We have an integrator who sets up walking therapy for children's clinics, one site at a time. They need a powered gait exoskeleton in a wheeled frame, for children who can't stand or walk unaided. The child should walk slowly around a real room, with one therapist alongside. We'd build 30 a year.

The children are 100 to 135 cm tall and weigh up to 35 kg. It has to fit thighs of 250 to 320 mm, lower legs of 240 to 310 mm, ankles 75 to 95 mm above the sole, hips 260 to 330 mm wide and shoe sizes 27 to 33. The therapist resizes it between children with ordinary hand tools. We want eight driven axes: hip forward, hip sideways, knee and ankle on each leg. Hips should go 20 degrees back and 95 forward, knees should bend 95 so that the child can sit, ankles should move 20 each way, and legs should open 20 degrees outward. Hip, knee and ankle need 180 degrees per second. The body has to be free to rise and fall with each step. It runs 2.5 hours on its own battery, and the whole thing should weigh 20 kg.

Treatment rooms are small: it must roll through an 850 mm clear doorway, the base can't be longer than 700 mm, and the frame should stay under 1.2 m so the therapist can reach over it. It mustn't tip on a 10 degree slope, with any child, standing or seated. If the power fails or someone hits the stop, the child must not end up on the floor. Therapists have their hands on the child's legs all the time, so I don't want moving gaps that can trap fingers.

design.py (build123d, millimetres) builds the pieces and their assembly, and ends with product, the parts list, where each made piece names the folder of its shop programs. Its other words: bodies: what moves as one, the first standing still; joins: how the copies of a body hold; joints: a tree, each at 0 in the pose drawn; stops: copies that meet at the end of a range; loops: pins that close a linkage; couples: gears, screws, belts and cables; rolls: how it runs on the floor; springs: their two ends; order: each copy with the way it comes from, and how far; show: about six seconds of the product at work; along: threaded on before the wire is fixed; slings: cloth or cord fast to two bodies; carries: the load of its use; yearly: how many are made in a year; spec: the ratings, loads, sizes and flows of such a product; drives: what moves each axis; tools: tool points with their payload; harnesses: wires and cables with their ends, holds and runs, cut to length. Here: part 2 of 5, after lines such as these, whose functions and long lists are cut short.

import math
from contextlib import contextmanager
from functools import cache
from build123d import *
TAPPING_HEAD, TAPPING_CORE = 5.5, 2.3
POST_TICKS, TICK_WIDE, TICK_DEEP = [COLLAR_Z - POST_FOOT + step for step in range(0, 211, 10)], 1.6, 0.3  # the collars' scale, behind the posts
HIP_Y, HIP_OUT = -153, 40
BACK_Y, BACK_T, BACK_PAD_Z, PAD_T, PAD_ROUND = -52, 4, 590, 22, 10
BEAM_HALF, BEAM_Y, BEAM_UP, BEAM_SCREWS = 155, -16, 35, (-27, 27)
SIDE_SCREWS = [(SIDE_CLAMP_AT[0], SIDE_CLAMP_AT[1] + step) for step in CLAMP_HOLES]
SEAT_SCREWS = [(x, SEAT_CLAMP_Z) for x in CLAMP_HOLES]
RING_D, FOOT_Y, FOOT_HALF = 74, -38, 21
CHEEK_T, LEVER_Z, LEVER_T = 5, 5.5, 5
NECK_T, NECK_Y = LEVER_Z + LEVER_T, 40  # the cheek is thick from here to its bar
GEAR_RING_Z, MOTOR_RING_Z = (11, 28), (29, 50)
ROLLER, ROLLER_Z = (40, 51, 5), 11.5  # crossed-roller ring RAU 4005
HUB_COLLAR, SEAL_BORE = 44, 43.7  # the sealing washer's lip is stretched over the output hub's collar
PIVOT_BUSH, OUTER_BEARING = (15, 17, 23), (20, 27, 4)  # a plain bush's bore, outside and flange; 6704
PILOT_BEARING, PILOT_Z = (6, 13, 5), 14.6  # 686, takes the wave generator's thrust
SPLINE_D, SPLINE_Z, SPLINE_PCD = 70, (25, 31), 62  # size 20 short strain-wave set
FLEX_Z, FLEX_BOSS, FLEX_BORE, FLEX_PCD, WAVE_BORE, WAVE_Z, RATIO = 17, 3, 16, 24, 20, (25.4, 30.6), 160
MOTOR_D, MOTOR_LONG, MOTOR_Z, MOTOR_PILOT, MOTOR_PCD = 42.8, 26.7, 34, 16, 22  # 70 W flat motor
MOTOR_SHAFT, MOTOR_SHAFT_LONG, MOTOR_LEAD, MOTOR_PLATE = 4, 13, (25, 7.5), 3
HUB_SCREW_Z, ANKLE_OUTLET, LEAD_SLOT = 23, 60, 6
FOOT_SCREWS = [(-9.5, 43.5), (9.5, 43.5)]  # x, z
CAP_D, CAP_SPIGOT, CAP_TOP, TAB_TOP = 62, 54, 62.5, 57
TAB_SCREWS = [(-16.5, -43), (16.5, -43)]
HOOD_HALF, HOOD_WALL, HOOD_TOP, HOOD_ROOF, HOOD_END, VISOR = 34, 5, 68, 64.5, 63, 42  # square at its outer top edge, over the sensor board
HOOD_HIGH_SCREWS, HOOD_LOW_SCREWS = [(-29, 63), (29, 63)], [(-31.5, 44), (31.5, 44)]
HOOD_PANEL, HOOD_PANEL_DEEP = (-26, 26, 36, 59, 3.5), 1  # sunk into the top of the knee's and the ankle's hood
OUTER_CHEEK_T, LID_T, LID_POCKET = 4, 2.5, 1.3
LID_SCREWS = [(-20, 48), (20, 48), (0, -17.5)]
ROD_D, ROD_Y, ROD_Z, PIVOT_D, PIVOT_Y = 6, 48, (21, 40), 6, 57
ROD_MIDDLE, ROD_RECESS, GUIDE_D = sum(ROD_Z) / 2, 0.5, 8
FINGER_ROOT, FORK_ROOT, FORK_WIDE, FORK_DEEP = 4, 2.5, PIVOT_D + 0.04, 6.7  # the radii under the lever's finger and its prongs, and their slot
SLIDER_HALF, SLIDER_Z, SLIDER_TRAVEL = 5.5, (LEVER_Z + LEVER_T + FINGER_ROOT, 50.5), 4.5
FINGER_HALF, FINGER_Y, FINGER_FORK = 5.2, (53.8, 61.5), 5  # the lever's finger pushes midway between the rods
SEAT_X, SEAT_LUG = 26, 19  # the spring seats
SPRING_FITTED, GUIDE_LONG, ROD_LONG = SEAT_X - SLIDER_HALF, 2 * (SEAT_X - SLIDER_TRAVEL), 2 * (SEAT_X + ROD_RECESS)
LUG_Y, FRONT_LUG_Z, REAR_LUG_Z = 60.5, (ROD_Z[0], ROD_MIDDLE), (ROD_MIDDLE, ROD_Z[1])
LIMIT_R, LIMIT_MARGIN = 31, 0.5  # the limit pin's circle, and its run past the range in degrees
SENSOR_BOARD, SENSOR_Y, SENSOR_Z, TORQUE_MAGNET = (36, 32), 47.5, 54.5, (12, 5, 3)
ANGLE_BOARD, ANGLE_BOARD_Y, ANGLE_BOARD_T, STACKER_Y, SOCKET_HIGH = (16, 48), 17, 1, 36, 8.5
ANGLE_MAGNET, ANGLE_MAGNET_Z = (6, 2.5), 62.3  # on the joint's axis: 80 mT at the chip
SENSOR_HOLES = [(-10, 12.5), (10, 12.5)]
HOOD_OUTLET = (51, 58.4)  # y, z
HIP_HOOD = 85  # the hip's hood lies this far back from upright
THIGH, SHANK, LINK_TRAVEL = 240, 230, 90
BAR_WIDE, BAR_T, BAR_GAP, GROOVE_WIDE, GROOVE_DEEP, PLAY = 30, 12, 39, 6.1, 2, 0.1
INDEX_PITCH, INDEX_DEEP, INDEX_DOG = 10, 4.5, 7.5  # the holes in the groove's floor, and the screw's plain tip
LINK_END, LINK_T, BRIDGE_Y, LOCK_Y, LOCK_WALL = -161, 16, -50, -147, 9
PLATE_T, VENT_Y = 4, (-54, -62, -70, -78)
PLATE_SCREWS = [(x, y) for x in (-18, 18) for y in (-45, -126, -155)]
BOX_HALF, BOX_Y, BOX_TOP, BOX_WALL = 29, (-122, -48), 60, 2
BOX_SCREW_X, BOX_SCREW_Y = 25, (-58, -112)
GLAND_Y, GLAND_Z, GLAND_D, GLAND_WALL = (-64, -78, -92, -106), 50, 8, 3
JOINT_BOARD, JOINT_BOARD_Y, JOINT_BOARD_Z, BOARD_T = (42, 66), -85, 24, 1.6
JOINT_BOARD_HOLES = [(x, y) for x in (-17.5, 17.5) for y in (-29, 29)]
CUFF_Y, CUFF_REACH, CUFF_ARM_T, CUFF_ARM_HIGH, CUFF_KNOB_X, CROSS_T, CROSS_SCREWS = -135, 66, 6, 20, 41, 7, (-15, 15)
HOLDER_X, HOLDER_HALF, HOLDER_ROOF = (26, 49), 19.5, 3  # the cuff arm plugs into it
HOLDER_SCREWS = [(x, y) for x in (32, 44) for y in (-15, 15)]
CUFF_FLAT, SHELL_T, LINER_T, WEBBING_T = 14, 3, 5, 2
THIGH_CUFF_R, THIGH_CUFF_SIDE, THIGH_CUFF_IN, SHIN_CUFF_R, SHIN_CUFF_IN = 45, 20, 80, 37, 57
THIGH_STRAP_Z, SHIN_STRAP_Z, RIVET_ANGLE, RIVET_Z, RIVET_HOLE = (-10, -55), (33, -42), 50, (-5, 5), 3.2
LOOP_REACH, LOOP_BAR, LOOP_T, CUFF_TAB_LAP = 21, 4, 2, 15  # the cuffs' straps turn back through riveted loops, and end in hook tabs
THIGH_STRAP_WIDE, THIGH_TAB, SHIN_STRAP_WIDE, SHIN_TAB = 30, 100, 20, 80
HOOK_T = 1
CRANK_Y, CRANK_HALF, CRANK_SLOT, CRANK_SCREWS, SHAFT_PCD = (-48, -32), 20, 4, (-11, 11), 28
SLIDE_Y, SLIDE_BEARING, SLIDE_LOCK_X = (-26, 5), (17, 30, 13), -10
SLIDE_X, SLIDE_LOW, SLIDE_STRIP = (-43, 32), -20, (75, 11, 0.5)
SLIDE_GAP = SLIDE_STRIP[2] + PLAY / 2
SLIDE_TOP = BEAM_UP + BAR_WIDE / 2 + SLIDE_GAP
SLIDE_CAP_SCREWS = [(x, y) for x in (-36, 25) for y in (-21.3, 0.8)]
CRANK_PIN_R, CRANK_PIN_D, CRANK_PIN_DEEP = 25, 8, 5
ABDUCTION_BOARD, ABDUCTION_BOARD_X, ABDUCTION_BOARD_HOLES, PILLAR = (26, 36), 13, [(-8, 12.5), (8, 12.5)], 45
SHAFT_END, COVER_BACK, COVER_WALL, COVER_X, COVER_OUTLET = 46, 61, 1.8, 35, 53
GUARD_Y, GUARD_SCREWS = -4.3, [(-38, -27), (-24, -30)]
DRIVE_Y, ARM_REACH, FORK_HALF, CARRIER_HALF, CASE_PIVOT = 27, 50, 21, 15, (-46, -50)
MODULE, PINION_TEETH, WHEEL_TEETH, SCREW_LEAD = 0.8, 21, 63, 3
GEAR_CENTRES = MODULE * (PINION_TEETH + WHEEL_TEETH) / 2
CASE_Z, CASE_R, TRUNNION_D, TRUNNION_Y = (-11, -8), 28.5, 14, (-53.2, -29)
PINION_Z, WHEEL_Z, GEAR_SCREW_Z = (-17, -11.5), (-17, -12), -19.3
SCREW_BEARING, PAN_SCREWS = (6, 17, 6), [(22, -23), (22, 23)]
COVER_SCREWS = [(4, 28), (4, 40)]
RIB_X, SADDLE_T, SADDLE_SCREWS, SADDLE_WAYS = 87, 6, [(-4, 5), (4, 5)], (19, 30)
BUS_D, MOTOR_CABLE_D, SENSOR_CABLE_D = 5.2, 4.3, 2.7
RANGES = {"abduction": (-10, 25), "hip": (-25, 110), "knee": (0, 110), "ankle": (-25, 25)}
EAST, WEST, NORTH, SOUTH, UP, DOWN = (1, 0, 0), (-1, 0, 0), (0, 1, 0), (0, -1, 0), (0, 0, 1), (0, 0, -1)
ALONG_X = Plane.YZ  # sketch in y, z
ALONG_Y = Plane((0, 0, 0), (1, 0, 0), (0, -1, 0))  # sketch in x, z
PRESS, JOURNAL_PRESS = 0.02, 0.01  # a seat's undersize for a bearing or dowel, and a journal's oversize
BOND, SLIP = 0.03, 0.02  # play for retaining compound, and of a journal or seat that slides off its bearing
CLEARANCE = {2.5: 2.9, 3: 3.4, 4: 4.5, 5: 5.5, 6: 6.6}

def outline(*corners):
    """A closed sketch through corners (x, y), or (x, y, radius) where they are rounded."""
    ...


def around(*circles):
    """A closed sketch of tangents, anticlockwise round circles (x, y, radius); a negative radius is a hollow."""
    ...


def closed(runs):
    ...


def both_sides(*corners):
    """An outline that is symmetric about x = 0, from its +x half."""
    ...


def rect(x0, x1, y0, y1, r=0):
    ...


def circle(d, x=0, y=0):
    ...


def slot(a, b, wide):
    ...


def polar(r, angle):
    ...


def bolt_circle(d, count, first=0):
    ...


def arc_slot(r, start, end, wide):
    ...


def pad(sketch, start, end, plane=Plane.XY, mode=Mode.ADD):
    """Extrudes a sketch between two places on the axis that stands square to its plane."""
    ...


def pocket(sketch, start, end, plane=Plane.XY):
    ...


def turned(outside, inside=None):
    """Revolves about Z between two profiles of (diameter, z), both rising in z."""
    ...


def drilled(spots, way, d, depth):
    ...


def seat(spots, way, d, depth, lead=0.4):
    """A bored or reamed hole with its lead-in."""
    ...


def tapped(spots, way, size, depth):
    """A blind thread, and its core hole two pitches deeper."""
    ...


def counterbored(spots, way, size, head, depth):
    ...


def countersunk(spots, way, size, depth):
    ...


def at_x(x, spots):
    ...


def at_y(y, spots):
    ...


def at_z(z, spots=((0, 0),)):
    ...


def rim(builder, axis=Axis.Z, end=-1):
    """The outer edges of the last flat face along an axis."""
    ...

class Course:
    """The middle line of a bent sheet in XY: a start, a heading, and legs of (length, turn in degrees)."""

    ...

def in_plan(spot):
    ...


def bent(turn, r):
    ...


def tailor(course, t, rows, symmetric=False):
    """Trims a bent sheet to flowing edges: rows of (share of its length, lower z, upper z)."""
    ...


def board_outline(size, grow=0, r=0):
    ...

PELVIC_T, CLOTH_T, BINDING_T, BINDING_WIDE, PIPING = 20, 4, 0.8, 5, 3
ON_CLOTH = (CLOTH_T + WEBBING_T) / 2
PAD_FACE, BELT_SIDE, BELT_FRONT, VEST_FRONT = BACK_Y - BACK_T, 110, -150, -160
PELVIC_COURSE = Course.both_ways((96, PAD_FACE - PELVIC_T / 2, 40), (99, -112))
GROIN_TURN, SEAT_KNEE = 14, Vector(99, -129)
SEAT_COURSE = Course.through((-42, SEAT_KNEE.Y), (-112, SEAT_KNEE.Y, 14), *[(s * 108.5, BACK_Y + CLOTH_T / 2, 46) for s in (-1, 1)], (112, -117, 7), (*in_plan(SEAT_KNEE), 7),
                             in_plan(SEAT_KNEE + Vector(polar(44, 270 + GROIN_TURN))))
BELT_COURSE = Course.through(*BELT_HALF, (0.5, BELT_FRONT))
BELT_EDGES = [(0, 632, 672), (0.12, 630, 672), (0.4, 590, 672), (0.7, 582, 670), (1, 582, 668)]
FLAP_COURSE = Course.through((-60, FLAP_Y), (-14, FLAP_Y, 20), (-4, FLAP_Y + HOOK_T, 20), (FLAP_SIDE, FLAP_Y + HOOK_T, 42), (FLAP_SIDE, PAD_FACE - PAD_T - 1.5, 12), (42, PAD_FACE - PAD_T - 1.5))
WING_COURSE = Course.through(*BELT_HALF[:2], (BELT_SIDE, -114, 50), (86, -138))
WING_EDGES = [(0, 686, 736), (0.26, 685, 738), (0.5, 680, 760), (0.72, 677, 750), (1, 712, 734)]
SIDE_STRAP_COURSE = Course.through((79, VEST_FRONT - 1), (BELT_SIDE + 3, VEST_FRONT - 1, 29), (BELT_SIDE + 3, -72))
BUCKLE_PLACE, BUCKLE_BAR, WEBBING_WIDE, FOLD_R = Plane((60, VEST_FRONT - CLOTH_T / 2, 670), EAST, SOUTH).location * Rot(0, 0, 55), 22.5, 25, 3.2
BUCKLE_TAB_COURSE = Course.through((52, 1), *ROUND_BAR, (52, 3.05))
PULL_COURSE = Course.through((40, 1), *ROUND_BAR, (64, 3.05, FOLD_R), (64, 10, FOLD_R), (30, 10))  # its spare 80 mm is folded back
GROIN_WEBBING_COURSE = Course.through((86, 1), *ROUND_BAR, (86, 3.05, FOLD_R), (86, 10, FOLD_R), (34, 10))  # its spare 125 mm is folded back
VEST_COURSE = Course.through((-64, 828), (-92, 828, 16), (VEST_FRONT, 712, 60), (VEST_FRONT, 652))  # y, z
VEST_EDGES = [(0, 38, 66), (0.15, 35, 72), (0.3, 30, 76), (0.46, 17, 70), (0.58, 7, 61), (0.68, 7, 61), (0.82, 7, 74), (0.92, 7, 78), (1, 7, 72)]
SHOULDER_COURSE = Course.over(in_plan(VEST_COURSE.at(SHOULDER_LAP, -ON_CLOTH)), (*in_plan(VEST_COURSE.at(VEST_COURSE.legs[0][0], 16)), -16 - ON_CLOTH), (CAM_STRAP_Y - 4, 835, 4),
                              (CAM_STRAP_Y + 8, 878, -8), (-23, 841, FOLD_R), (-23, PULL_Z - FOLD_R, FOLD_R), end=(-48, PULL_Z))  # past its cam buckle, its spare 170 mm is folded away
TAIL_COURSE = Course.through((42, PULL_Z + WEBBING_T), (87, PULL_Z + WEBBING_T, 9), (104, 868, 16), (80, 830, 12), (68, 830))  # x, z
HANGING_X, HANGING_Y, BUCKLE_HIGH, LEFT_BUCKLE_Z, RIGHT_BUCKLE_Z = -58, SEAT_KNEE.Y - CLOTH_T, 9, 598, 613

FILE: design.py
RIGHT_GROIN_COURSE = Course.through((BELT_FRONT - CLOTH_T - BUCKLE_HIGH, 603), (BELT_FRONT - CLOTH_T - BUCKLE_HIGH, 522, 60), (-169, 478, 10), (HANGING_Y, 484, 14), (HANGING_Y, 544))  # y, z
RIGHT_GROIN_EDGES = [(0, -17, 17), (0.1, -27, 27), (0.55, -25, 25), (1, -16, 16)]
GROIN_PLACE = Pos(22, -174, 0) * Rot(0, 0, GROIN_TURN)
GROIN_END = (GROIN_PLACE.inverse() * Pos(SEAT_KNEE)).position.X - CLOTH_T
LEFT_GROIN_COURSE = Course.through((0, 616), (0, 474, 34), (GROIN_END, 480, 32), (GROIN_END, 544))
LEFT_GROIN_EDGES = [(0, -14, 14), (0.1, -22, 22), (0.6, -22, 22), (1, -16, 16)]
TAB_FOLD = (GROIN_PLACE * Pos((WEBBING_T - CLOTH_T) / 2, 21.9)).position
TAB_COURSE = Course.through((54, BELT_FRONT - ON_CLOTH), (TAB_FOLD.X, BELT_FRONT - ON_CLOTH, FOLD_R), in_plan(TAB_FOLD + Vector(polar(35, 270 + GROIN_TURN))))


def cloth(course, edges, stretch=None, t=CLOTH_T):
    """Cut to its edges; a stretch is a part of the course, or runs beside it."""
    with BuildPart() as panel:
        pad((stretch or course).section(t), min(low for _, low, _ in edges) - 10, max(high for _, _, high in edges) + 10)
        tailor(course, CLOTH_T + 2, edges)
    return panel.part


def binding(course, edges, side, start, end):
    """The tape that is topstitched round a panel's left (1) or right (-1) face."""
    aside = side * (CLOTH_T + BINDING_T) / 2
    face = cloth(course, edges, course.beside(aside, start, end), BINDING_T)
    field = cloth(course, [(f, low + BINDING_WIDE, high - BINDING_WIDE) for f, low, high in edges], course.beside(aside, start + BINDING_WIDE, end - BINDING_WIDE), 3 * BINDING_T)
    with BuildPart() as tape:
        add(face)
        add(field, mode=Mode.SUBTRACT)
    return tape.part


@cache
def make_pelvic_pad():
    with BuildPart() as cushion:
        pad(PELVIC_COURSE.section(PELVIC_T), 490, 600)
        tailor(PELVIC_COURSE, PELVIC_T, [(0, 520, 578), (0.25, 504, 587), (0.5, 500, 588)], symmetric=True)
    return cushion.part


@cache
def make_seat_strap():
    """Clamped flat behind the back plate, it comes forward round the pelvic pad."""
    with BuildPart() as strap:
        pad(SEAT_COURSE.section(CLOTH_T), 470, 560)
        tailor(SEAT_COURSE, CLOTH_T, [(0, 506, 546), (0.12, 506, 546), (0.3, 490, 530), (0.5, 486, 532)], symmetric=True)
        drilled(at_y(BACK_Y, SEAT_SCREWS), NORTH, CLEARANCE[4], CLOTH_T)
    return strap.part


@cache
def make_left_corset_half():
    with BuildPart() as corset:
        pad(BELT_COURSE.section(CLOTH_T), 570, 690)
        tailor(BELT_COURSE, CLOTH_T, BELT_EDGES)
        drilled(at_y(BACK_Y, SIDE_SCREWS[:2]), NORTH, CLEARANCE[4], CLOTH_T)
    return corset.part


@cache
def make_corset_flap():
    """A loop-faced under-lap on the right half. The empty corset is drawn in tight; round a child the left half hooks on up to 155 further out."""
    with BuildPart() as flap:
        pad(FLAP_COURSE.section(WEBBING_T), 592, 660)
    return flap.part


@cache
def make_left_wing():
    panel = cloth(WING_COURSE, WING_EDGES)
    with BuildPart() as wing:
        add(panel)
        drilled(at_y(BACK_Y, SIDE_SCREWS[2:]), NORTH, CLEARANCE[4], CLOTH_T)
    return wing.part


@cache
def make_left_vest_half():
    return cloth(VEST_COURSE, VEST_EDGES)


@cache
def make_left_side_strap():
    with BuildPart() as strap:
        pad(SIDE_STRAP_COURSE.section(WEBBING_T), 570, 720)
        tailor(SIDE_STRAP_COURSE, WEBBING_T, [(0, 641, 672), (0.45, 609, 648), (1, 596, 634)])
    return strap.part


def webbing(course, wide=WEBBING_WIDE, t=WEBBING_T):
    with BuildPart() as strap:
        pad(course.section(t), -wide / 2, wide / 2)
    return strap.part


@cache
def make_buckle_tab():
    return webbing(BUCKLE_TAB_COURSE)


@cache
def make_pull_strap():
    return webbing(PULL_COURSE)


@cache
def make_wing_stay():
    with BuildPart() as stay:
        pad(both_sides((9, -34, 8), (12, -10, 20), (12, 34, 5)), 0, SHELL_T)
        pocket(slot((0, -10), (0, 24), 8), 0, SHELL_T)
    return stay.part


@cache
def make_shoulder_strap():
    return webbing(SHOULDER_COURSE)


@cache
def make_strap_tail():
    """The pull on the shoulder strap's free end, tucked behind the headrest."""
    return webbing(TAIL_COURSE)


@cache
def make_strap_tab():
    with BuildPart() as tab:
        pad(TAB_COURSE.section(WEBBING_T), 617, 651)
    return tab.part


@cache
def make_right_groin_strap():
    return cloth(RIGHT_GROIN_COURSE, RIGHT_GROIN_EDGES)


@cache
def make_left_groin_strap():
    return cloth(LEFT_GROIN_COURSE, LEFT_GROIN_EDGES)


@cache
def make_groin_webbing():
    return webbing(GROIN_WEBBING_COURSE)


# ---------------------------------------------------------------- abduction drive

def slide_outline(grow=0):
    inner, outer, low = SLIDE_X[0] - grow, SLIDE_X[1] + grow, SLIDE_LOW - grow
    return outline((inner, SLIDE_TOP), (inner, low, 23 + grow), (outer, low, 12 + grow), (outer, SLIDE_TOP))


@cache
def make_left_width_slide():
    """Runs on the beam on PTFE strips. The crank's limit pin runs in the arc on its front."""
    _, race, wide = SLIDE_BEARING
    with BuildPart() as slide:
        pad(slide_outline(), *SLIDE_Y, ALONG_Y)
        pad(around((*CASE_PIVOT, 13), (0, SLIDE_LOW - 10, -10), (12, SLIDE_LOW + 10, 10), (SLIDE_X[0] + 10, 5, 10), (SLIDE_X[0] - 20, -12, -20)), SLIDE_Y[0], GUARD_Y, ALONG_Y)
        pad(circle(24, *CASE_PIVOT), GUARD_Y, DRIVE_Y + TRUNNION_Y[1], ALONG_Y)
        pocket(rect(-50, 50, BEAM_Y - SLIDE_GAP, BEAM_Y + BAR_T + SLIDE_GAP), 2 * BEAM_UP - SLIDE_TOP, SLIDE_TOP)
        pocket(arc_slot(CRANK_PIN_R, *RANGES["abduction"], CRANK_PIN_D + 2 * PLAY), SLIDE_Y[0], SLIDE_Y[0] + CRANK_PIN_DEEP + 0.5, ALONG_Y)
        seat([(0, SLIDE_Y[0], 0)], NORTH, race + BOND, wide)
        seat([(0, SLIDE_Y[1], 0)], SOUTH, race + BOND, SLIDE_Y[1] - SLIDE_Y[0] - 1)  # one bore for both bearings, which are bonded in flush
        seat(at_y(SLIDE_Y[0], [CASE_PIVOT]), NORTH, TRUNNION_D + 2, 30)
        drilled([(SLIDE_LOCK_X, SLIDE_Y[1], BEAM_UP)], SOUTH, 6, LOCK_WALL)
        tapped(at_z(SLIDE_TOP, SLIDE_CAP_SCREWS), DOWN, 4, 10)
        tapped(at_y(SLIDE_Y[1], COVER_SCREWS + [(ABDUCTION_BOARD_X + y, x) for x, y in ABDUCTION_BOARD_HOLES]), SOUTH, 3, 6)
        tapped(at_y(GUARD_Y, GUARD_SCREWS), SOUTH, 3, 8)
    return slide.part


@cache
def make_left_slide_cap():
    with BuildPart() as cap:
        pad(rect(*SLIDE_X, SLIDE_Y[0] - 1, SLIDE_Y[1] + 1, 2), 0, PLATE_T)
        countersunk(at_z(PLATE_T, SLIDE_CAP_SCREWS), DOWN, 4, PLATE_T)
    return cap.part


SHAFT = [(11, CRANK_Y[1] - 4), (11.98, CRANK_Y[1] - 3.5), (11.98, CRANK_Y[1]), (38, CRANK_Y[1]), (38, SLIDE_Y[0] - 1 - PLAY), (20, SLIDE_Y[0] - 1 - PLAY), (20, SLIDE_Y[0]),
         (SLIDE_BEARING[0] - BOND, SLIDE_Y[0]), (SLIDE_BEARING[0] - BOND, SHAFT_END - 1), (15, SHAFT_END)]
SHAFT_RECESS = [(0, SHAFT[0][1]), (0, SHAFT_END - 2.11), (ANGLE_MAGNET[0] + PLAY, SHAFT_END - 1), (ANGLE_MAGNET[0] + PLAY, SHAFT_END)]


@cache
def make_abduction_shaft():
    with BuildPart() as shaft:
        turned(SHAFT, SHAFT_RECESS)
        drilled(at_z(CRANK_Y[1], bolt_circle(SHAFT_PCD, 4, 45)), UP, 5, 5)
        drilled([(10, 0, DRIVE_Y)], WEST, 6 - PRESS, 20)
    return shaft.part


@cache
def make_crank():
    """Carries the hip arm on the abduction shaft; turned over, it serves the other side."""
    with BuildPart() as crank:
        pad(outline((-CRANK_HALF, -CRANK_HALF, CRANK_HALF), (HIP_OUT + BAR_T + 6, -CRANK_HALF, 4), (HIP_OUT + BAR_T + 6, CRANK_HALF, 4), (-CRANK_HALF, CRANK_HALF, CRANK_HALF)), *CRANK_Y, ALONG_Y)
        chamfer(rim(crank, Axis.Y), 1)
        pocket(rect(HIP_OUT - 0.02, HIP_OUT + BAR_T + 0.02, -30, 30), CRANK_Y[0], CRANK_Y[0] + CRANK_SLOT, ALONG_Y)
        seat([(0, CRANK_Y[1], 0)], SOUTH, 12, 16)
        seat([(CRANK_PIN_R, CRANK_Y[1], 0)], SOUTH, CRANK_PIN_D - PRESS, 16)
        counterbored(at_y(CRANK_Y[0], bolt_circle(SHAFT_PCD, 4, 45)), NORTH, 5, 4.8, 16)
        counterbored([(HIP_OUT + BAR_T / 2, CRANK_Y[1], z) for z in CRANK_SCREWS], SOUTH, 6, 6, 12)
    return crank.part


@cache
def make_gauged_arm():
    """A fork on the shaft, along Z, with its prongs toward +Y."""
    with BuildPart() as arm:
        pad(around((0, 0, 15), (0, ARM_REACH, 7)), -FORK_HALF, FORK_HALF)
        pad(circle(20), SLIDE_Y[1] - DRIVE_Y, -FORK_HALF)
        pocket(rect(18, 80, -CARRIER_HALF - 0.2, CARRIER_HALF + 0.2), -20, 20, ALONG_X)
        seat(at_z(SLIDE_Y[1] - DRIVE_Y), UP, 17, 50)
        drilled([(0, ARM_REACH, -FORK_HALF)], UP, 6 - PRESS, 2 * FORK_HALF)
        drilled([(-20, 0, 0)], EAST, 6 - PRESS, 40)
    return arm.part


@cache
def make_nut_carrier():
    with BuildPart() as carrier:
        pad(rect(-12, 12, -CARRIER_HALF, CARRIER_HALF, 6), -6, 6)
        drilled(at_z(6), DOWN, 18, 12)  # M18 x 1, the ball nut's nose
        drilled([(0, CARRIER_HALF, 0)], SOUTH, 6.1, 5)
        drilled([(0, -CARRIER_HALF, 0)], NORTH, 6.1, 5)
    return carrier.part


def case_outline(*corners):
    return around((0, 0, CASE_R), *corners, (GEAR_CENTRES - 3, 0, CASE_R - 1.5))


@cache
def make_left_gear_case():
    """On the ball screw's axis, at the trunnion that it swings on."""
    with BuildPart() as case:
        pad(case_outline((-11.5, TRUNNION_Y[1], 0), (11.5, TRUNNION_Y[1], 0)), *CASE_Z)
        pad(outline((-11.5, TRUNNION_Y[1]), (11.5, TRUNNION_Y[1]), (11.5, 11.5, 11.5), (-11.5, 11.5, 11.5)), CASE_Z[0], 8)
        pad(circle(TRUNNION_D - 0.05), *TRUNNION_Y, ALONG_Y)
        chamfer(rim(case, Axis.Y, 0), 0.5)
        drilled(at_z(8), DOWN, 14.5, 20)
        seat(at_z(8), DOWN, SCREW_BEARING[1] - PRESS, 7)
        seat(at_z(CASE_Z[0]), UP, SCREW_BEARING[1] - PRESS, 10)
        seat([(GEAR_CENTRES, 0, CASE_Z[1])], DOWN, MOTOR_PILOT, MOTOR_PLATE, 0.3)
        countersunk([(GEAR_CENTRES + x, y, CASE_Z[0]) for x, y in bolt_circle(MOTOR_PCD, 3, 180)], UP, 3, MOTOR_PLATE)
        drilled(at_z(CASE_Z[0], PAN_SCREWS), UP, 3, MOTOR_PLATE)
        tapped([(0, TRUNNION_Y[0], 0)], NORTH, 6, 12)
    return case.part


@cache
def make_gear_pan():
    with BuildPart() as pan:
        pad(case_outline(), -29, CASE_Z[0])
        chamfer(rim(pan, end=0), 1)
        pocket(circle(2 * CASE_R - 3.2), -27.4, CASE_Z[0])
        pocket(circle(30, GEAR_CENTRES), -27.4, CASE_Z[0])
        counterbored(at_z(-29, PAN_SCREWS), UP, 3, 13, 18)
    return pan.part


def gear_outline(teeth, backlash=0.05):
    """Involute teeth at 20 degrees, the first on +X."""
    pitch = MODULE * teeth / 2
    base, root, tip = pitch * math.cos(math.radians(20)), pitch - 1.25 * MODULE, pitch + MODULE
    involute = lambda r: math.tan(math.acos(base / r)) - math.acos(base / r)
    half = lambda r: math.degrees((math.pi * MODULE / 2 - backlash) / (2 * pitch) + involute(pitch) - involute(r))
    low = max(base, root)
    runs = []
    for k in range(teeth):
        rising, falling = ([Vector(polar(r, 360 * k / teeth + way * half(r))) for r in (low, (low + tip) / 2, tip)] for way in (-1, 1))
        feet = [[[Vector(polar(root, 360 * k / teeth + way * half(low)))]] if root < low else [] for way in (-1, 1)]
        runs += [*feet[0], rising, falling[::-1], *feet[1]]
    return closed(runs)


PINION = ([(11, -21.6), (12, -21.1), (12, PINION_Z[0]), (MODULE * (PINION_TEETH + 2), PINION_Z[0]), (MODULE * (PINION_TEETH + 2), PINION_Z[1])], [(MOTOR_SHAFT + 0.02, -21.6), (MOTOR_SHAFT + 0.02, PINION_Z[1])])
GEAR_WHEEL = ([(13, -22), (14, -21.5), (14, WHEEL_Z[0]), (MODULE * (WHEEL_TEETH + 2), WHEEL_Z[0]), (MODULE * (WHEEL_TEETH + 2), WHEEL_Z[1]), (9, WHEEL_Z[1]), (9, -7)], [(6, -22), (6, -7)])


def spur_gear(blank, teeth, face):
    with BuildPart() as gear:
        turned(*blank)
        pocket(Face(circle(MODULE * (teeth + 4)).outer_wire(), [gear_outline(teeth).outer_wire()]), *face)
        drilled([(0, 0, GEAR_SCREW_Z)], NORTH, 3, 10)
    return gear.part


@cache
def make_pinion():
    return spur_gear(PINION, PINION_TEETH, PINION_Z)


@cache
def make_gear_wheel():
    return spur_gear(GEAR_WHEEL, WHEEL_TEETH, WHEEL_Z)


def drive_cover_outline(inset):
    return outline((-79 + inset, -86 + inset, 8 - inset), (COVER_X - inset, -86 + inset, 12 - inset), (COVER_X - inset, 21 - inset, 8 - inset),
                   (-24 - inset, 21 - inset, 4 + inset), (-36 - inset, 47 - inset, 6 - inset), (-79 + inset, 47 - inset, 12 - inset))


@cache
def make_left_drive_cover():
    """Slides over the two cables, whose slots are too narrow for a finger."""
    with BuildPart() as cover:
        pad(drive_cover_outline(0), SLIDE_Y[1], COVER_BACK, ALONG_Y)
        chamfer(rim(cover, Axis.Y), 1.5)
        pocket(drive_cover_outline(COVER_WALL), SLIDE_Y[1], COVER_BACK - 2, ALONG_Y)
        pad(outline((-2, 20), (10, 20), (10, 46, 4), (-2, 46, 4)), SLIDE_Y[1], SLIDE_Y[1] + 3, ALONG_Y)
        drilled(at_y(SLIDE_Y[1], COVER_SCREWS), NORTH, CLEARANCE[3], 3)
        drilled([(COVER_X, COVER_OUTLET, 0)], WEST, 6.5, COVER_WALL)
        for end, z, wide in ((COVER_OUTLET, 0, SENSOR_CABLE_D + 0.6), (DRIVE_Y + 2, -45, 7)):
            pocket(slot((0, z), (end, z), wide), COVER_X - COVER_WALL, COVER_X, ALONG_X)
    return cover.part


@cache
def make_left_drive_guard():
    """Shuts the drive cover's front, round the slide."""
    with BuildPart() as guard:
        pad(drive_cover_outline(0), GUARD_Y, SLIDE_Y[1] - 0.3, ALONG_Y)
        pocket(drive_cover_outline(COVER_WALL), GUARD_Y + COVER_WALL, SLIDE_Y[1], ALONG_Y)
        for sketch in (slide_outline(0.3), rect(-90, 50, 18, 60), rect(0, 50, -8, 60), circle(24.6, *CASE_PIVOT)):
            pocket(sketch, GUARD_Y, SLIDE_Y[1], ALONG_Y)
        drilled(at_y(GUARD_Y, GUARD_SCREWS), NORTH, CLEARANCE[3], COVER_WALL)
    return guard.part


# ---------------------------------------------------------------- flexion unit

def ring_outline():
    return around((0, 0, RING_D / 2), (2 - FOOT_HALF, FOOT_Y + 2, 2), (FOOT_HALF - 2, FOOT_Y + 2, 2))


@cache
def make_gear_ring():
    low, high = GEAR_RING_Z
    with BuildPart() as ring:
        pad(ring_outline(), low, high)
        chamfer(rim(ring, end=0), 1)
        drilled(at_z(low), UP, ROLLER[1] - 3.5, high - low)
        seat(at_z(low), UP, ROLLER[1] + BOND, ROLLER_Z + ROLLER[2] - low)
        drilled(at_z(high), DOWN, 55, high - FLEX_Z - 1)
        seat(at_z(high), DOWN, SPLINE_D, high - SPLINE_Z[0])
        tapped(at_z(SPLINE_Z[0], bolt_circle(SPLINE_PCD, 6)), DOWN, 3, 8)
        seat([(0, -LIMIT_R, low)], UP, 4 - PRESS, SPLINE_Z[0] - low, 0.3)
    return ring.part


def motor_ring(outlet):
    """The motor's lead leaves through the foot, or so many degrees behind it."""
    low, high = MOTOR_RING_Z
    with BuildPart() as ring:
        pad(ring_outline(), low, high)
        chamfer(rim(ring), 1)
        seat(at_z(low), UP, SPLINE_D, SPLINE_Z[1] - low)
        seat(at_z(high), DOWN, CAP_SPIGOT, high - MOTOR_Z)
        drilled(at_z(MOTOR_Z), DOWN, MOTOR_PILOT, MOTOR_PLATE)
        countersunk(at_z(SPLINE_Z[1], bolt_circle(MOTOR_PCD, 3, 90 + outlet)), UP, 3, MOTOR_PLATE)
        counterbored(at_z(high, bolt_circle(SPLINE_PCD, 6)), DOWN, 3, high - MOTOR_Z, high - low)
        tapped(at_y(FOOT_Y, FOOT_SCREWS), NORTH, 5, 9.5)
        drilled([(0, 0, MOTOR_Z + MOTOR_LEAD[1])], (*polar(1, outlet - 90), 0), GLAND_D, 45)
        pocket(slot((0, 0), polar(45, outlet - 90), LEAD_SLOT), MOTOR_Z + MOTOR_LEAD[1], high)  # the lead is laid in with its plug on
    return ring.part


@cache
def make_motor_ring():
    return motor_ring(0)


@cache
def make_left_ankle_motor_ring():
    return motor_ring(ANKLE_OUTLET)


@cache
def make_motor_cap():
    face, journal, top = MOTOR_RING_Z[1], OUTER_BEARING[0] + JOURNAL_PRESS, HOOD_END + OUTER_BEARING[2] - 0.2
    with BuildPart() as cap:
        pad(circle(CAP_D), face, CAP_TOP)
        fillet(rim(cap), 3)
        pad(both_sides((24, -19), (FOOT_HALF, -33, 12), (FOOT_HALF, -47.5, 2)), face, TAB_TOP)
        turned([(CAP_SPIGOT - 0.84, face - 2), (CAP_SPIGOT - 0.04, face - 1.6), (CAP_SPIGOT - 0.04, face)])
        turned([(journal + 2, CAP_TOP), (journal + 2, HOOD_END), (journal, HOOD_END), (journal, top - 0.4), (journal - 0.8, top)])
        pocket(circle(CAP_SPIGOT - 3), face - 2, MOTOR_Z + MOTOR_LONG + 0.5)
        drilled(at_z(top), DOWN, 14, top - ANGLE_MAGNET_Z - 1.7)
        drilled(at_z(top), DOWN, ANGLE_MAGNET[0] + PLAY, top - ANGLE_MAGNET_Z)
        counterbored(at_z(TAB_TOP, TAB_SCREWS), DOWN, 3, 2, TAB_TOP - face)
    return cap.part


PILOT_TOP = PILOT_Z + PILOT_BEARING[2]
OUTPUT_HUB = ([(14.2, 1), (PIVOT_BUSH[0] - 0.05, 1.4), (PIVOT_BUSH[0] - 0.05, CHEEK_T), (16.47, CHEEK_T), (16.47, LEVER_Z + LEVER_T), (HUB_COLLAR, LEVER_Z + LEVER_T), (HUB_COLLAR, ROLLER_Z), (ROLLER[0] - BOND, ROLLER_Z),
               (ROLLER[0] - BOND, FLEX_Z - 0.4), (ROLLER[0] - 0.8, FLEX_Z), (FLEX_BORE - 0.02, FLEX_Z), (FLEX_BORE - 0.02, PILOT_TOP - 0.4), (FLEX_BORE - 0.8, PILOT_TOP)],
              [(0, 1), (0, PILOT_Z - 3), (11, PILOT_Z - 1), (11, PILOT_Z), (PILOT_BEARING[1] + BOND, PILOT_Z), (PILOT_BEARING[1] + BOND, PILOT_TOP - 0.3), (PILOT_BEARING[1] + 0.6, PILOT_TOP)])
INPUT_HUB = ([(PILOT_BEARING[0] - 0.6, PILOT_Z), (PILOT_BEARING[0] - SLIP, PILOT_Z + 0.3), (PILOT_BEARING[0] - SLIP, PILOT_TOP), (8, PILOT_TOP), (8, 20.6), (13, 20.6), (14, 21.1), (14, WAVE_Z[0]),
              (WAVE_BORE - 0.6, WAVE_Z[0]), (WAVE_BORE + 2 * PRESS, WAVE_Z[0] + 0.6), (WAVE_BORE + 2 * PRESS, WAVE_Z[1])], [(MOTOR_SHAFT + 0.02, PILOT_Z), (MOTOR_SHAFT + 0.02, WAVE_Z[1])])


@cache
def make_output_hub():
    """Shut toward the child, so that the grease stays in the flexspline."""
    with BuildPart() as hub:
        turned(*OUTPUT_HUB)
        drilled(at_z(FLEX_Z, bolt_circle(FLEX_PCD, 6)), DOWN, 4.2, FLEX_Z - LEVER_Z - LEVER_T)
    return hub.part


@cache
def make_input_hub():
    """Its set screw bears on the motor shaft's flat. Its journal slips out of the 686, so that motor and wave generator lift off with the motor ring."""
    with BuildPart() as hub:
        turned(*INPUT_HUB)
        drilled([(0, 0, HUB_SCREW_Z)], NORTH, 3, 10)
    return hub.part


@cache
def make_slotted_lever():
    top = ROD_MIDDLE + FINGER_FORK / 2 - LEVER_Z
    with BuildPart() as lever:
        pad(both_sides((17, -17, 17), (17, 12, 20), (FINGER_HALF, FINGER_Y[0] - 2, 12), (FINGER_HALF, FINGER_Y[1], 1)), 0, top)
        pocket(rect(-30, FINGER_Y[0], LEVER_T, top + 10, FINGER_ROOT), -20, 20, ALONG_X)
        pocket(rect(-FORK_WIDE / 2, FORK_WIDE / 2, top - FORK_DEEP, top + 10, FORK_ROOT), PIVOT_Y - 10, PIVOT_Y + 10, ALONG_Y)
        seat(at_z(LEVER_T), DOWN, 16.5, LEVER_T)
        drilled(at_z(0, bolt_circle(FLEX_PCD, 6)), UP, 4, LEVER_T)
    return lever.part


@cache
def make_spring_slider():
    """Of brass, which leaves the torque magnet's field alone."""
    with BuildPart() as slider:
        pad(rect(-SLIDER_HALF, SLIDER_HALF, ROD_Y - 7.5, PIVOT_Y + 6, 1), *SLIDER_Z)
        pocket(rect(-10, 10, FINGER_Y[0] - 0.7, HOOD_TOP), SLIDER_Z[0], ROD_MIDDLE + FINGER_FORK / 2 + 0.5)
        drilled([(-10, ROD_Y, z) for z in ROD_Z], EAST, GUIDE_D, 20)
        seat([(0, PIVOT_Y, SLIDER_Z[1])], DOWN, PIVOT_D - PRESS, SLIDER_Z[1] - ROD_MIDDLE, 0.3)
        pocket(slot((-10, ROD_Y), (10, ROD_Y), TORQUE_MAGNET[1] + PLAY), SLIDER_Z[1] - TORQUE_MAGNET[2] / 2, SLIDER_Z[1])
    return slider.part


@cache
def make_spring_seat():
    """Two are screwed onto the rods, which draws the springs to their preload; the pack then slides into the hood. Z runs along the rods."""
    back = HOOD_HALF - HOOD_WALL - BOND
    rods = [(z - ROD_MIDDLE, ROD_Y) for z in ROD_Z]
    with BuildPart() as plate:
        pad(outline((ROD_Y - 8, SEAT_X), (LUG_Y - 3.6, SEAT_X), (LUG_Y - 3.6, SEAT_LUG), (HOOD_ROOF - BOND, SEAT_LUG), (HOOD_ROOF - BOND, back, 8.5), (ROD_Y - 8, back)), -18, 18, ALONG_X)
        drilled(at_z(SEAT_X, rods), UP, ROD_D + PLAY, ROD_RECESS)
        countersunk(at_z(back, rods), DOWN, 3, back - SEAT_X)
        drilled([(z - ROD_MIDDLE, LUG_Y, SEAT_LUG) for z in (*ROD_Z, ROD_MIDDLE)], UP, 3, back - SEAT_LUG)
    return plate.part


GUIDE_SLEEVE = ([(GUIDE_D - 0.6, 0), (GUIDE_D + 0.04, 1), (GUIDE_D + 0.04, GUIDE_LONG - 1), (GUIDE_D - 0.6, GUIDE_LONG)], [(ROD_D + PLAY, 0), (ROD_D + PLAY, GUIDE_LONG)])


@cache
def make_guide_sleeve():
    with BuildPart() as sleeve:
        turned(*GUIDE_SLEEVE)
    return sleeve.part


def hood_outline(visor):
    """The long wall lies in front of the knee and the ankle; over the hip it runs on as a visor."""
    front = [(-HOOD_HALF, HOOD_TOP, 3), (-VISOR, 12, 20), (-VISOR, -14, 1), (-RING_D / 2 - 1, -14, 1), (-RING_D / 2 - 1, 0)] if visor else [(-HOOD_HALF, HOOD_TOP, 3), (-HOOD_HALF, 19, 0.5)]
    return outline((0, NECK_Y), (HOOD_HALF, NECK_Y, 1), (HOOD_HALF, HOOD_TOP, 3), *front, (-20, front[-1][1]))


def hood(visor):
    inside = HOOD_HALF - HOOD_WALL
    with BuildPart() as carrier:
        pad(hood_outline(visor), CHEEK_T, HOOD_END)
        for roof, low, high in ((HOOD_ROOF, CHEEK_T, SENSOR_Z - 3.5), (56, SENSOR_Z - 3.5, SENSOR_Z), (HOOD_ROOF, SENSOR_Z, HOOD_END)):  # with the sensor board's shelf
            pocket(rect(-inside, inside, -20, roof, 8.5), low, high)
        pocket(circle(RING_D + 2), CHEEK_T, HOOD_END)
        drilled([(x, SENSOR_Y + y, SENSOR_Z) for x, y in SENSOR_HOLES], DOWN, 2.5, 3.5)
        pocket(rect(-50, 50, NECK_Y - PLAY, HOOD_TOP), CHEEK_T, NECK_T)
        drilled(at_x(HOOD_HALF, [HOOD_OUTLET]), WEST, 6.5, HOOD_WALL + 1)
        pocket(slot((0, HOOD_OUTLET[0]), (50, HOOD_OUTLET[0]), SENSOR_CABLE_D + 0.6), HOOD_OUTLET[1], HOOD_END)
        drilled([(HOOD_HALF, LUG_Y, z) for z in REAR_LUG_Z], WEST, CLEARANCE[3], 12)
        drilled([(-HOOD_HALF, LUG_Y, z) for z in FRONT_LUG_Z], EAST, CLEARANCE[3], 12)
        if visor:
            drilled([(-VISOR, LUG_Y, z) for z in FRONT_LUG_Z], EAST, 6.5, VISOR - HOOD_HALF)
        else:
            pocket(rect(*HOOD_PANEL), HOOD_TOP - HOOD_PANEL_DEEP, HOOD_TOP, ALONG_Y)
        tapped(at_z(NECK_T, HOOD_HIGH_SCREWS + HOOD_LOW_SCREWS), UP, 3, 8)
        tapped(at_z(HOOD_END, HOOD_HIGH_SCREWS + HOOD_LOW_SCREWS), DOWN, 3, 7)
    return carrier.part


@cache
def make_left_hood():
    return hood(False)


@cache
def make_left_hip_hood():
    return hood(True)

def outer_cheek(sketch):
    with BuildPart() as cheek:
        pad(sketch, 0, OUTER_CHEEK_T)
        chamfer(rim(cheek), 0.5)
        pocket(outline((0, 16, 7), (22, 43, 6.5), (-22, 43, 6.5)), 0, OUTER_CHEEK_T)
        seat(at_z(OUTER_CHEEK_T), DOWN, OUTER_BEARING[1] + SLIP, OUTER_CHEEK_T, 0.3)  # H7 for the 6704, which the lid keeps in
        countersunk(at_z(OUTER_CHEEK_T, HOOD_HIGH_SCREWS + HOOD_LOW_SCREWS), DOWN, 3, OUTER_CHEEK_T)
        drilled(at_z(0, LID_SCREWS), UP, 3, OUTER_CHEEK_T)
    return cheek.part


CHEEK_CORNERS = [(31, 44, 5), (30, HOOD_TOP - 4, 4)]


@cache
def make_outer_cheek():
    return outer_cheek(around((0, 0, 23), *CHEEK_CORNERS, *[(-x, y, r) for x, y, r in reversed(CHEEK_CORNERS)]))


@cache
def make_left_hip_cheek():
    return outer_cheek(around((0, 0, 23), *CHEEK_CORNERS, (-30, HOOD_TOP - 4, 4), (20 - VISOR, 10, 20), (3 - VISOR, -11, 3)))


@cache
def make_bearing_lid():
    with BuildPart() as lid:
        pad(around((0, -15, 7), (2, -2, 14), (21, 49, 6), (-21, 49, 6), (-2, -2, 14)), 0, LID_T)
        chamfer(rim(lid), 0.8)
        pocket(circle(OUTER_BEARING[1] - 2.5), 0, 0.5)
        pocket(Pos(0, ANGLE_BOARD_Y) * board_outline(ANGLE_BOARD, 1, 2.5), 0, LID_POCKET)
        countersunk(at_z(LID_T, LID_SCREWS), DOWN, 3, LID_T)
    return lid.part


def inner_cheek(start, end):
    """The fork's inner side; the limit pin runs in its slot between two angles."""
    with BuildPart() as cheek:
        half = [(32.5, 29.5, -6.5), *CHEEK_CORNERS]
        pad(around((0, 0, 36), *half, *[(-x, y, r) for x, y, r in reversed(half)]), 0, NECK_T)
        pocket(both_sides((50, -50), (50, NECK_Y), (13, NECK_Y, 2), (11.5, FINGER_Y[1] + 1.5, 2.5)), CHEEK_T, NECK_T)  # the lever's room
        pad(arc_slot(LIMIT_R - 0.25, 142, 398, 10.5), CHEEK_T, NECK_T)
        pocket(arc_slot(LIMIT_R, start - LIMIT_MARGIN, end + LIMIT_MARGIN, 4.6), CHEEK_T, NECK_T)
        drilled(at_z(CHEEK_T), DOWN, PIVOT_BUSH[2] + 0.5, 1)
        seat(at_z(CHEEK_T - 1), DOWN, PIVOT_BUSH[1], CHEEK_T, 0.3)
        countersunk(at_z(0, HOOD_HIGH_SCREWS + HOOD_LOW_SCREWS), UP, 3, NECK_T)
    return cheek.part


def slide_bar(link, start, end):
    """An inner cheek with the bar that slides in the link above, its groove with the index holes, and its scale."""
    with BuildPart() as bar:
        add(inner_cheek(start, end))
        pad(both_sides((BAR_WIDE / 2, HOOD_TOP), (BAR_WIDE / 2, link - BAR_GAP, 2)), 0, BAR_T)
        pocket(slot((0, link + LOCK_Y), (0, link + LOCK_Y + LINK_TRAVEL), GROOVE_WIDE + 2 * PLAY), BAR_T - GROOVE_DEEP, BAR_T)
        drilled([(0, link + LOCK_Y + step, BAR_T - GROOVE_DEEP) for step in range(0, LINK_TRAVEL + 1, INDEX_PITCH)], DOWN, GROOVE_WIDE, INDEX_DEEP)
        pocket(slot((0, HOOD_TOP + 22), (0, link - BAR_GAP - 16), 18), 0, 3)
        for step in range(0, LINK_TRAVEL, INDEX_PITCH):
            y = link + LINK_END + 10 + step
            pocket(slot((7, y), (12, y), TICK_WIDE), BAR_T - TICK_DEEP, BAR_T)
    return bar.part


@cache
def make_left_thigh_bar():
    return slide_bar(THIGH, 270 + RANGES["knee"][0], 270 + RANGES["knee"][1])


@cache
def make_shank_bar():
    return slide_bar(SHANK, 270 + RANGES["ankle"][0], 270 + RANGES["ankle"][1])


@cache
def make_left_hip_arm():
    """The hip's inner cheek, with the ribbed arm that runs back along +X to the crank."""
    end = CRANK_Y[0] + CRANK_SLOT - HIP_Y
    lean = Plane.XY.rotated((0, 0, -HIP_HOOD))
    with BuildPart() as arm:
        pad(rect(50, end, -CRANK_HALF, CRANK_HALF), 0, BAR_T)
        pocket(rect(-50, 50, 0, HOOD_TOP), CHEEK_T, BAR_T, lean)
        add(lean * inner_cheek(270 + HIP_HOOD - RANGES["hip"][1], 270 + HIP_HOOD - RANGES["hip"][0]))
        for s in (1, -1):
            pocket(outline((RIB_X, s * 2, 1.7), (RIB_X + 13, s * 16.5, 1.7), (RIB_X - 13, s * 16.5, 1.7)), BAR_T - 2, BAR_T)
            pocket(outline((RIB_X + s * 2, 0, 1.7), (RIB_X + s * 14, -13.5, 1.7), (RIB_X + s * 14, 13.5, 1.7)), BAR_T - 2, BAR_T)
        tapped([(end, y, BAR_T / 2) for y in CRANK_SCREWS], WEST, 6, 12)
        tapped([(RIB_X + x, -CRANK_HALF, z) for x, z in SADDLE_SCREWS], NORTH, 3, 7)
    return arm.part


@cache
def make_cable_saddle():
    """The leg's two looms snap into it, upright beside the hip arm."""
    with BuildPart() as saddle:
        pad(both_sides((8, 0, 2), (8, 12, 6), (6, SADDLE_WAYS[1] + 6, 5)), -SADDLE_T, 0, ALONG_Y)
        drilled([(0, 0, z) for z in SADDLE_WAYS], SOUTH, BUS_D, SADDLE_T)
        pocket(slot((0, SADDLE_WAYS[0]), (0, 50), BUS_D - 1.6), -SADDLE_T, 0, ALONG_Y)
        drilled(at_y(0, SADDLE_SCREWS), SOUTH, CLEARANCE[3], SADDLE_T)
    return saddle.part


# ---------------------------------------------------------------- links, boxes and cuffs

def bridge(start):
    """What the two rings stand on."""
    pad(both_sides((FOOT_HALF, BRIDGE_Y), (FOOT_HALF, FOOT_Y)), start, MOTOR_RING_Z[1])
    counterbored(at_y(BRIDGE_Y, FOOT_SCREWS), NORTH, 5, 4, FOOT_Y - BRIDGE_Y)
    tapped(at_z(MOTOR_RING_Z[1], TAB_SCREWS), DOWN, 3, 6)


@cache
def make_link_body():
    with BuildPart() as link:
        pad(rect(-FOOT_HALF, FOOT_HALF, LINK_END, BRIDGE_Y), -PLAY / 2, LINK_T)
        bridge(-PLAY / 2)
        pad(circle(18, 0, LOCK_Y), LINK_T, BAR_T + LOCK_WALL)
        pad(rect(-FOOT_HALF, FOOT_HALF, JOINT_BOARD_Y + 26, BRIDGE_Y), LINK_T, JOINT_BOARD_Z)  # the board's ledge and posts
        for x, y in JOINT_BOARD_HOLES[::2]:
            pad(circle(6, x, JOINT_BOARD_Y + y), LINK_T, JOINT_BOARD_Z)
        pocket(rect(-(BAR_WIDE + PLAY) / 2, (BAR_WIDE + PLAY) / 2, LINK_END, FOOT_Y), -1, BAR_T + PLAY / 2)
        drilled([(0, LOCK_Y, BAR_T)], UP, 8, LOCK_WALL)
        drilled([(0, BRIDGE_Y, MOTOR_Z + MOTOR_LEAD[1])], NORTH, GLAND_D - 0.5, FOOT_Y - BRIDGE_Y)
        pocket(rect(-LEAD_SLOT / 2, LEAD_SLOT / 2, BRIDGE_Y, FOOT_Y), MOTOR_Z + MOTOR_LEAD[1], MOTOR_RING_Z[1])
        tapped([(x, JOINT_BOARD_Y + y, JOINT_BOARD_Z) for x, y in JOINT_BOARD_HOLES], DOWN, 2.5, 6)
        tapped(at_z(-PLAY / 2, PLATE_SCREWS), UP, 3, 8)
    return link.part


@cache
def make_left_link_plate():
    """Closes the link's channel; its ear, toward -X, carries the cuff arm's holder."""
    ear = HOLDER_X[1] + 3
    with BuildPart() as plate:
        pad(outline((23, FOOT_Y - 1, 2), (-23, FOOT_Y - 1, 2), (-BOX_HALF, BOX_Y[1] - 3, 4), (-BOX_HALF, CUFF_Y + 42, 20), (-ear, CUFF_Y + 21, 6), (-ear, LINK_END + 3, 6),
                    (-23, LINK_END, 6), (23, LINK_END, 2), (23, BOX_Y[0] - 8, 4), (BOX_HALF, BOX_Y[0], 4), (BOX_HALF, BOX_Y[1] - 3, 4)), 0, PLATE_T)
        drilled([(-CUFF_KNOB_X, CUFF_Y, 0)], UP, CLEARANCE[6], PLATE_T)
        countersunk([(-x, CUFF_Y + y, PLATE_T) for x, y in HOLDER_SCREWS], DOWN, 4, PLATE_T)
        for y in VENT_Y:
            pocket(slot((-10, y), (10, y), PLATE_T), 0, PLATE_T)
        countersunk(at_z(0, PLATE_SCREWS), UP, 3, PLATE_T)
        drilled([(s * BOX_SCREW_X, y, 0) for s in (1, -1) for y in BOX_SCREW_Y], UP, CLEARANCE[3], PLATE_T)
    return plate.part


@cache
def make_arm_holder():
    """With the link plate it makes a socket along Y, which takes the cuff arm's prying; the knob only keeps the arm in."""
    with BuildPart() as holder:
        pad(rect(-HOLDER_HALF, HOLDER_HALF, *HOLDER_X, 3), 0, CUFF_ARM_T + HOLDER_ROOF)
        chamfer(rim(holder), 1)
        pocket(slot((0, 0), (0, 80), CUFF_ARM_HIGH + PLAY), 0, CUFF_ARM_T + PLAY / 2)
        drilled([(y, x, 0) for x, y in HOLDER_SCREWS], UP, 4, CUFF_ARM_T + HOLDER_ROOF)
        drilled([(0, CUFF_KNOB_X, 0)], UP, CLEARANCE[6], CUFF_ARM_T + HOLDER_ROOF)
    return holder.part


@cache
def make_left_box_cover():
    low, high = BOX_Y
    with BuildPart() as cover:
        pad(rect(-BOX_HALF, BOX_HALF, low, high, 4), -PLAY / 2, BOX_TOP)
        fillet(rim(cover), 2.5)
        pocket(rect(BOX_WALL - BOX_HALF, BOX_HALF - BOX_WALL, low + BOX_WALL, high - BOX_WALL, 2), -1, BOX_TOP - BOX_WALL)
        for y in BOX_SCREW_Y:
            pad(outline((1 - BOX_HALF, -PLAY / 2), (-FOOT_HALF - 0.4, -PLAY / 2), (-FOOT_HALF - 0.4, 11), (1 - BOX_HALF, 19)), y - 4, y + 4, ALONG_Y)
        drilled([(-BOX_SCREW_X, y, -1) for y in BOX_SCREW_Y], UP, TAPPING_CORE, 11.5)
        pocket(rect(-FOOT_HALF - 0.3, FOOT_HALF + 0.3, low - 1, low + 3), -1, LINK_T + 0.3)
        pocket(rect(-FOOT_HALF - 0.3, FOOT_HALF + 0.3, high - 3, high + 1), -1, MOTOR_RING_Z[1] + 0.3)
        pocket(rect(BOX_HALF - 4, BOX_HALF + 1, low + 4.7, high - 4.7), -1, BOX_TOP - 2.7)
    return cover.part


@cache
def make_gland_plate():
    """The box's rear wall, about the box's middle. The looms are laid into its notches with their plugs on."""
    half = (BOX_Y[1] - BOX_Y[0]) / 2 - 5
    with BuildPart() as plate:
        pad(outline((FOOT_HALF + 0.4, -PLAY / 2), (BOX_HALF, -PLAY / 2), (BOX_HALF, BOX_TOP - 3), (BOX_HALF - GLAND_WALL, BOX_TOP - 3), (BOX_HALF - GLAND_WALL, 20), (FOOT_HALF + 0.4, 10)), -half, half, ALONG_Y)
        drilled([(BOX_SCREW_X, y - JOINT_BOARD_Y, -1) for y in BOX_SCREW_Y], UP, TAPPING_CORE, 11.5)
        drilled([(BOX_HALF, y - JOINT_BOARD_Y, GLAND_Z) for y in GLAND_Y], WEST, GLAND_D, GLAND_WALL)
        for y in GLAND_Y:
            pocket(slot((y - JOINT_BOARD_Y, GLAND_Z), (y - JOINT_BOARD_Y, BOX_TOP), GLAND_D - 1.5), BOX_HALF - GLAND_WALL, BOX_HALF, ALONG_X)
    return plate.part


@cache
def make_cuff_arm():
    """Lies on the link plate at y = 0, reaches along +X and turns inward along +Y."""
    with BuildPart() as arm:
        pad(Course.through((HOLDER_X[0], CUFF_ARM_T / 2), (CUFF_REACH - CUFF_ARM_T / 2, CUFF_ARM_T / 2, 14), (CUFF_REACH - CUFF_ARM_T / 2, 96)).section(CUFF_ARM_T), -CUFF_ARM_HIGH / 2, CUFF_ARM_HIGH / 2)
        fillet(arm.edges().filter_by(Axis.X).group_by(Axis.Y)[-1], 5)
        pocket(slot((40, 0), (88, 0), CLEARANCE[6]), CUFF_REACH - CUFF_ARM_T, CUFF_REACH, ALONG_X)
        drilled([(CUFF_KNOB_X, 0, 0)], NORTH, 6, CUFF_ARM_T)
    return arm.part


@cache
def make_cross_plate():
    """The cuff arm lies between its two lands, which keep the cuff upright."""
    with BuildPart() as plate:
        pad(both_sides((12, -21, 4), (12, -10, 3.2), (21, -10, 4), (21, 10, 4), (12, 10, 3.2), (12, 21, 4)), 0, CROSS_T + 2)
        pocket(rect(-30, 30, -CUFF_ARM_HIGH / 2 - PLAY, CUFF_ARM_HIGH / 2 + PLAY), CROSS_T, CROSS_T + 2)
        drilled(at_z(0), UP, 6, CROSS_T)
        drilled([(0, y, 0) for y in CROSS_SCREWS], UP, 4, CROSS_T + 2)
    return plate.part


def cuff_course(r, wrap):
    """Round the limb's axis: a flat at y = -r, and so many degrees on from each end of it."""
    x, y = polar(r, 270 - wrap)
    return Course(Vector(x - CUFF_FLAT / 2, y) - Vector(polar(5, -wrap)), -wrap, [(5, 0), bent(wrap, r), (CUFF_FLAT, 0), bent(wrap, r), (5, 0)])


def oval_half(r):
    """The corners of the thigh cuff's +x half, from its back to its front."""
    return [(r + CUFF_FLAT / 2, -r, r), (r + CUFF_FLAT / 2, r + THIGH_CUFF_SIDE, r), (2, r + THIGH_CUFF_SIDE)]


def rivet_place(s, r):
    """Where a cuff is riveted, on its +x or -x side: Z points outward, Y toward the cuff's opening."""
    x, y = polar(1, 270 + RIVET_ANGLE)
    return Plane((s * (r * x + CUFF_FLAT / 2), r * y, 0), (0, 0, -s), (s * x, y, 0))


def rivet_spots(s, r, heights=(0,)):
    """The rivets' places, and the way into the cuff there."""
    place = rivet_place(s, r)
    return [(*in_plan(place.origin), high + z) for high in heights for z in RIVET_Z], tuple(-place.z_dir)


def cuff_strap(r, start, out, loop_r, back, end, tab):
    """The courses of a strap and its hook tab: from its rivets out round the cuff's centres, through the loop, and back on itself."""
    under = r + WEBBING_T / 2
    bar = rivet_place(-1, loop_r).from_local_coords((0, LOOP_REACH, LOOP_BAR / 2))
    whole = Course.over(in_plan(start), *[(*centre, under) for centre in out], (*in_plan(bar), -FOLD_R), *[(*centre, -under - WEBBING_T - HOOK_T) for centre in back], end=end)
    return whole.beside(0, 0, whole.length - tab + CUFF_TAB_LAP), whole.beside(-(WEBBING_T + HOOK_T) / 2, whole.length - tab)


THIGH_STRAP_R, SHIN_STRAP_R = THIGH_CUFF_R + WEBBING_T / 2, SHIN_CUFF_R + WEBBING_T / 2
THIGH_CENTRES = [(CUFF_FLAT / 2, 0), (CUFF_FLAT / 2, THIGH_CUFF_SIDE), (-CUFF_FLAT / 2, THIGH_CUFF_SIDE)]
SHIN_CENTRES = [(s * CUFF_FLAT / 2, 0) for s in (-1, 1, -1)]
THIGH_SHELL_COURSE = Course.both_ways(oval_half(THIGH_CUFF_R - SHELL_T / 2)[0], (THIGH_CUFF_R + (CUFF_FLAT - SHELL_T) / 2, THIGH_CUFF_SIDE))
THIGH_LINER_COURSE = Course.both_ways(*oval_half(THIGH_CUFF_R - SHELL_T - LINER_T / 2))
THIGH_STRAP_COURSE, THIGH_TAB_COURSE = cuff_strap(THIGH_CUFF_R, rivet_place(1, THIGH_STRAP_R).from_local_coords((0, -10)), THIGH_CENTRES, THIGH_CUFF_R, THIGH_CENTRES[:0:-1],
                                                  (CUFF_FLAT / 2 + THIGH_STRAP_R + WEBBING_T + HOOK_T, THIGH_CUFF_SIDE - 5), THIGH_TAB)  # for girths of 300 to 400
SHIN_SHELL_COURSE, SHIN_LINER_COURSE = cuff_course(SHIN_CUFF_R - SHELL_T / 2, 105), cuff_course(SHIN_CUFF_R - SHELL_T - LINER_T / 2, 180)
SHIN_STRAP_COURSE, SHIN_TAB_COURSE = cuff_strap(SHIN_CUFF_R, rivet_place(-1, SHIN_STRAP_R).from_local_coords((0, 10)), SHIN_CENTRES, SHIN_CUFF_R + WEBBING_T, SHIN_CENTRES,
                                                in_plan(cuff_course(SHIN_STRAP_R + WEBBING_T + HOOK_T, 20).at(0)), SHIN_TAB)  # for girths of 210 to 330


@cache
def make_thigh_shell():
    with BuildPart() as shell:
        pad(THIGH_SHELL_COURSE.section(SHELL_T), -80, 60)
        tailor(THIGH_SHELL_COURSE, SHELL_T, [(0, -68, 16), (0.1, -71, 26), (0.5, -71, 44)], symmetric=True)
        drilled([(0, -THIGH_CUFF_R, z) for z in CROSS_SCREWS], NORTH, CLEARANCE[4], SHELL_T)
        for s in (1, -1):
            drilled(*rivet_spots(s, THIGH_CUFF_R, THIGH_STRAP_Z), RIVET_HOLE, SHELL_T + 1)
    return shell.part


@cache
def make_thigh_liner():
    with BuildPart() as liner:
        pad(THIGH_LINER_COURSE.section(LINER_T), -85, 65)
        tailor(THIGH_LINER_COURSE, LINER_T, [(0, -74, 8), (0.12, -74, 16), (0.3, -74, 38), (0.5, -74, 52)], symmetric=True)
        drilled([(0, -THIGH_CUFF_R, z) for z in CROSS_SCREWS], NORTH, 9, SHELL_T + LINER_T)
    return liner.part


@cache
def make_thigh_strap():
    with BuildPart() as strap:
        pad(THIGH_STRAP_COURSE.section(WEBBING_T), -THIGH_STRAP_WIDE / 2, THIGH_STRAP_WIDE / 2)
        drilled(*rivet_spots(1, THIGH_CUFF_R + WEBBING_T), RIVET_HOLE, WEBBING_T + 0.5)
    return strap.part


@cache
def make_shin_shell():
    with BuildPart() as shell:
        pad(SHIN_SHELL_COURSE.section(SHELL_T), -70, 55)
        tailor(SHIN_SHELL_COURSE, SHELL_T, [(0, -54, 44), (0.15, -58, 46), (0.5, -62, 42)], symmetric=True)
        drilled([(0, -SHIN_CUFF_R, z) for z in CROSS_SCREWS], NORTH, CLEARANCE[4], SHELL_T)
        for s in (1, -1):  # one shell serves both legs
            drilled(*rivet_spots(s, SHIN_CUFF_R, SHIN_STRAP_Z), RIVET_HOLE, SHELL_T + 1)
    return shell.part


@cache
def make_shin_liner():
    with BuildPart() as liner:
        pad(SHIN_LINER_COURSE.section(LINER_T), -75, 60)
        tailor(SHIN_LINER_COURSE, LINER_T, [(0, -54, 44), (0.28, -60, 51), (0.5, -65, 46)], symmetric=True)
        drilled([(0, -SHIN_CUFF_R, z) for z in CROSS_SCREWS], NORTH, 9, SHELL_T + LINER_T)
    return liner.part


@cache
def make_shin_strap():
    with BuildPart() as strap:
        pad(SHIN_STRAP_COURSE.section(WEBBING_T), -SHIN_STRAP_WIDE / 2, SHIN_STRAP_WIDE / 2)
        drilled(*rivet_spots(-1, SHIN_CUFF_R + WEBBING_T), RIVET_HOLE, WEBBING_T + 0.5)
    return strap.part
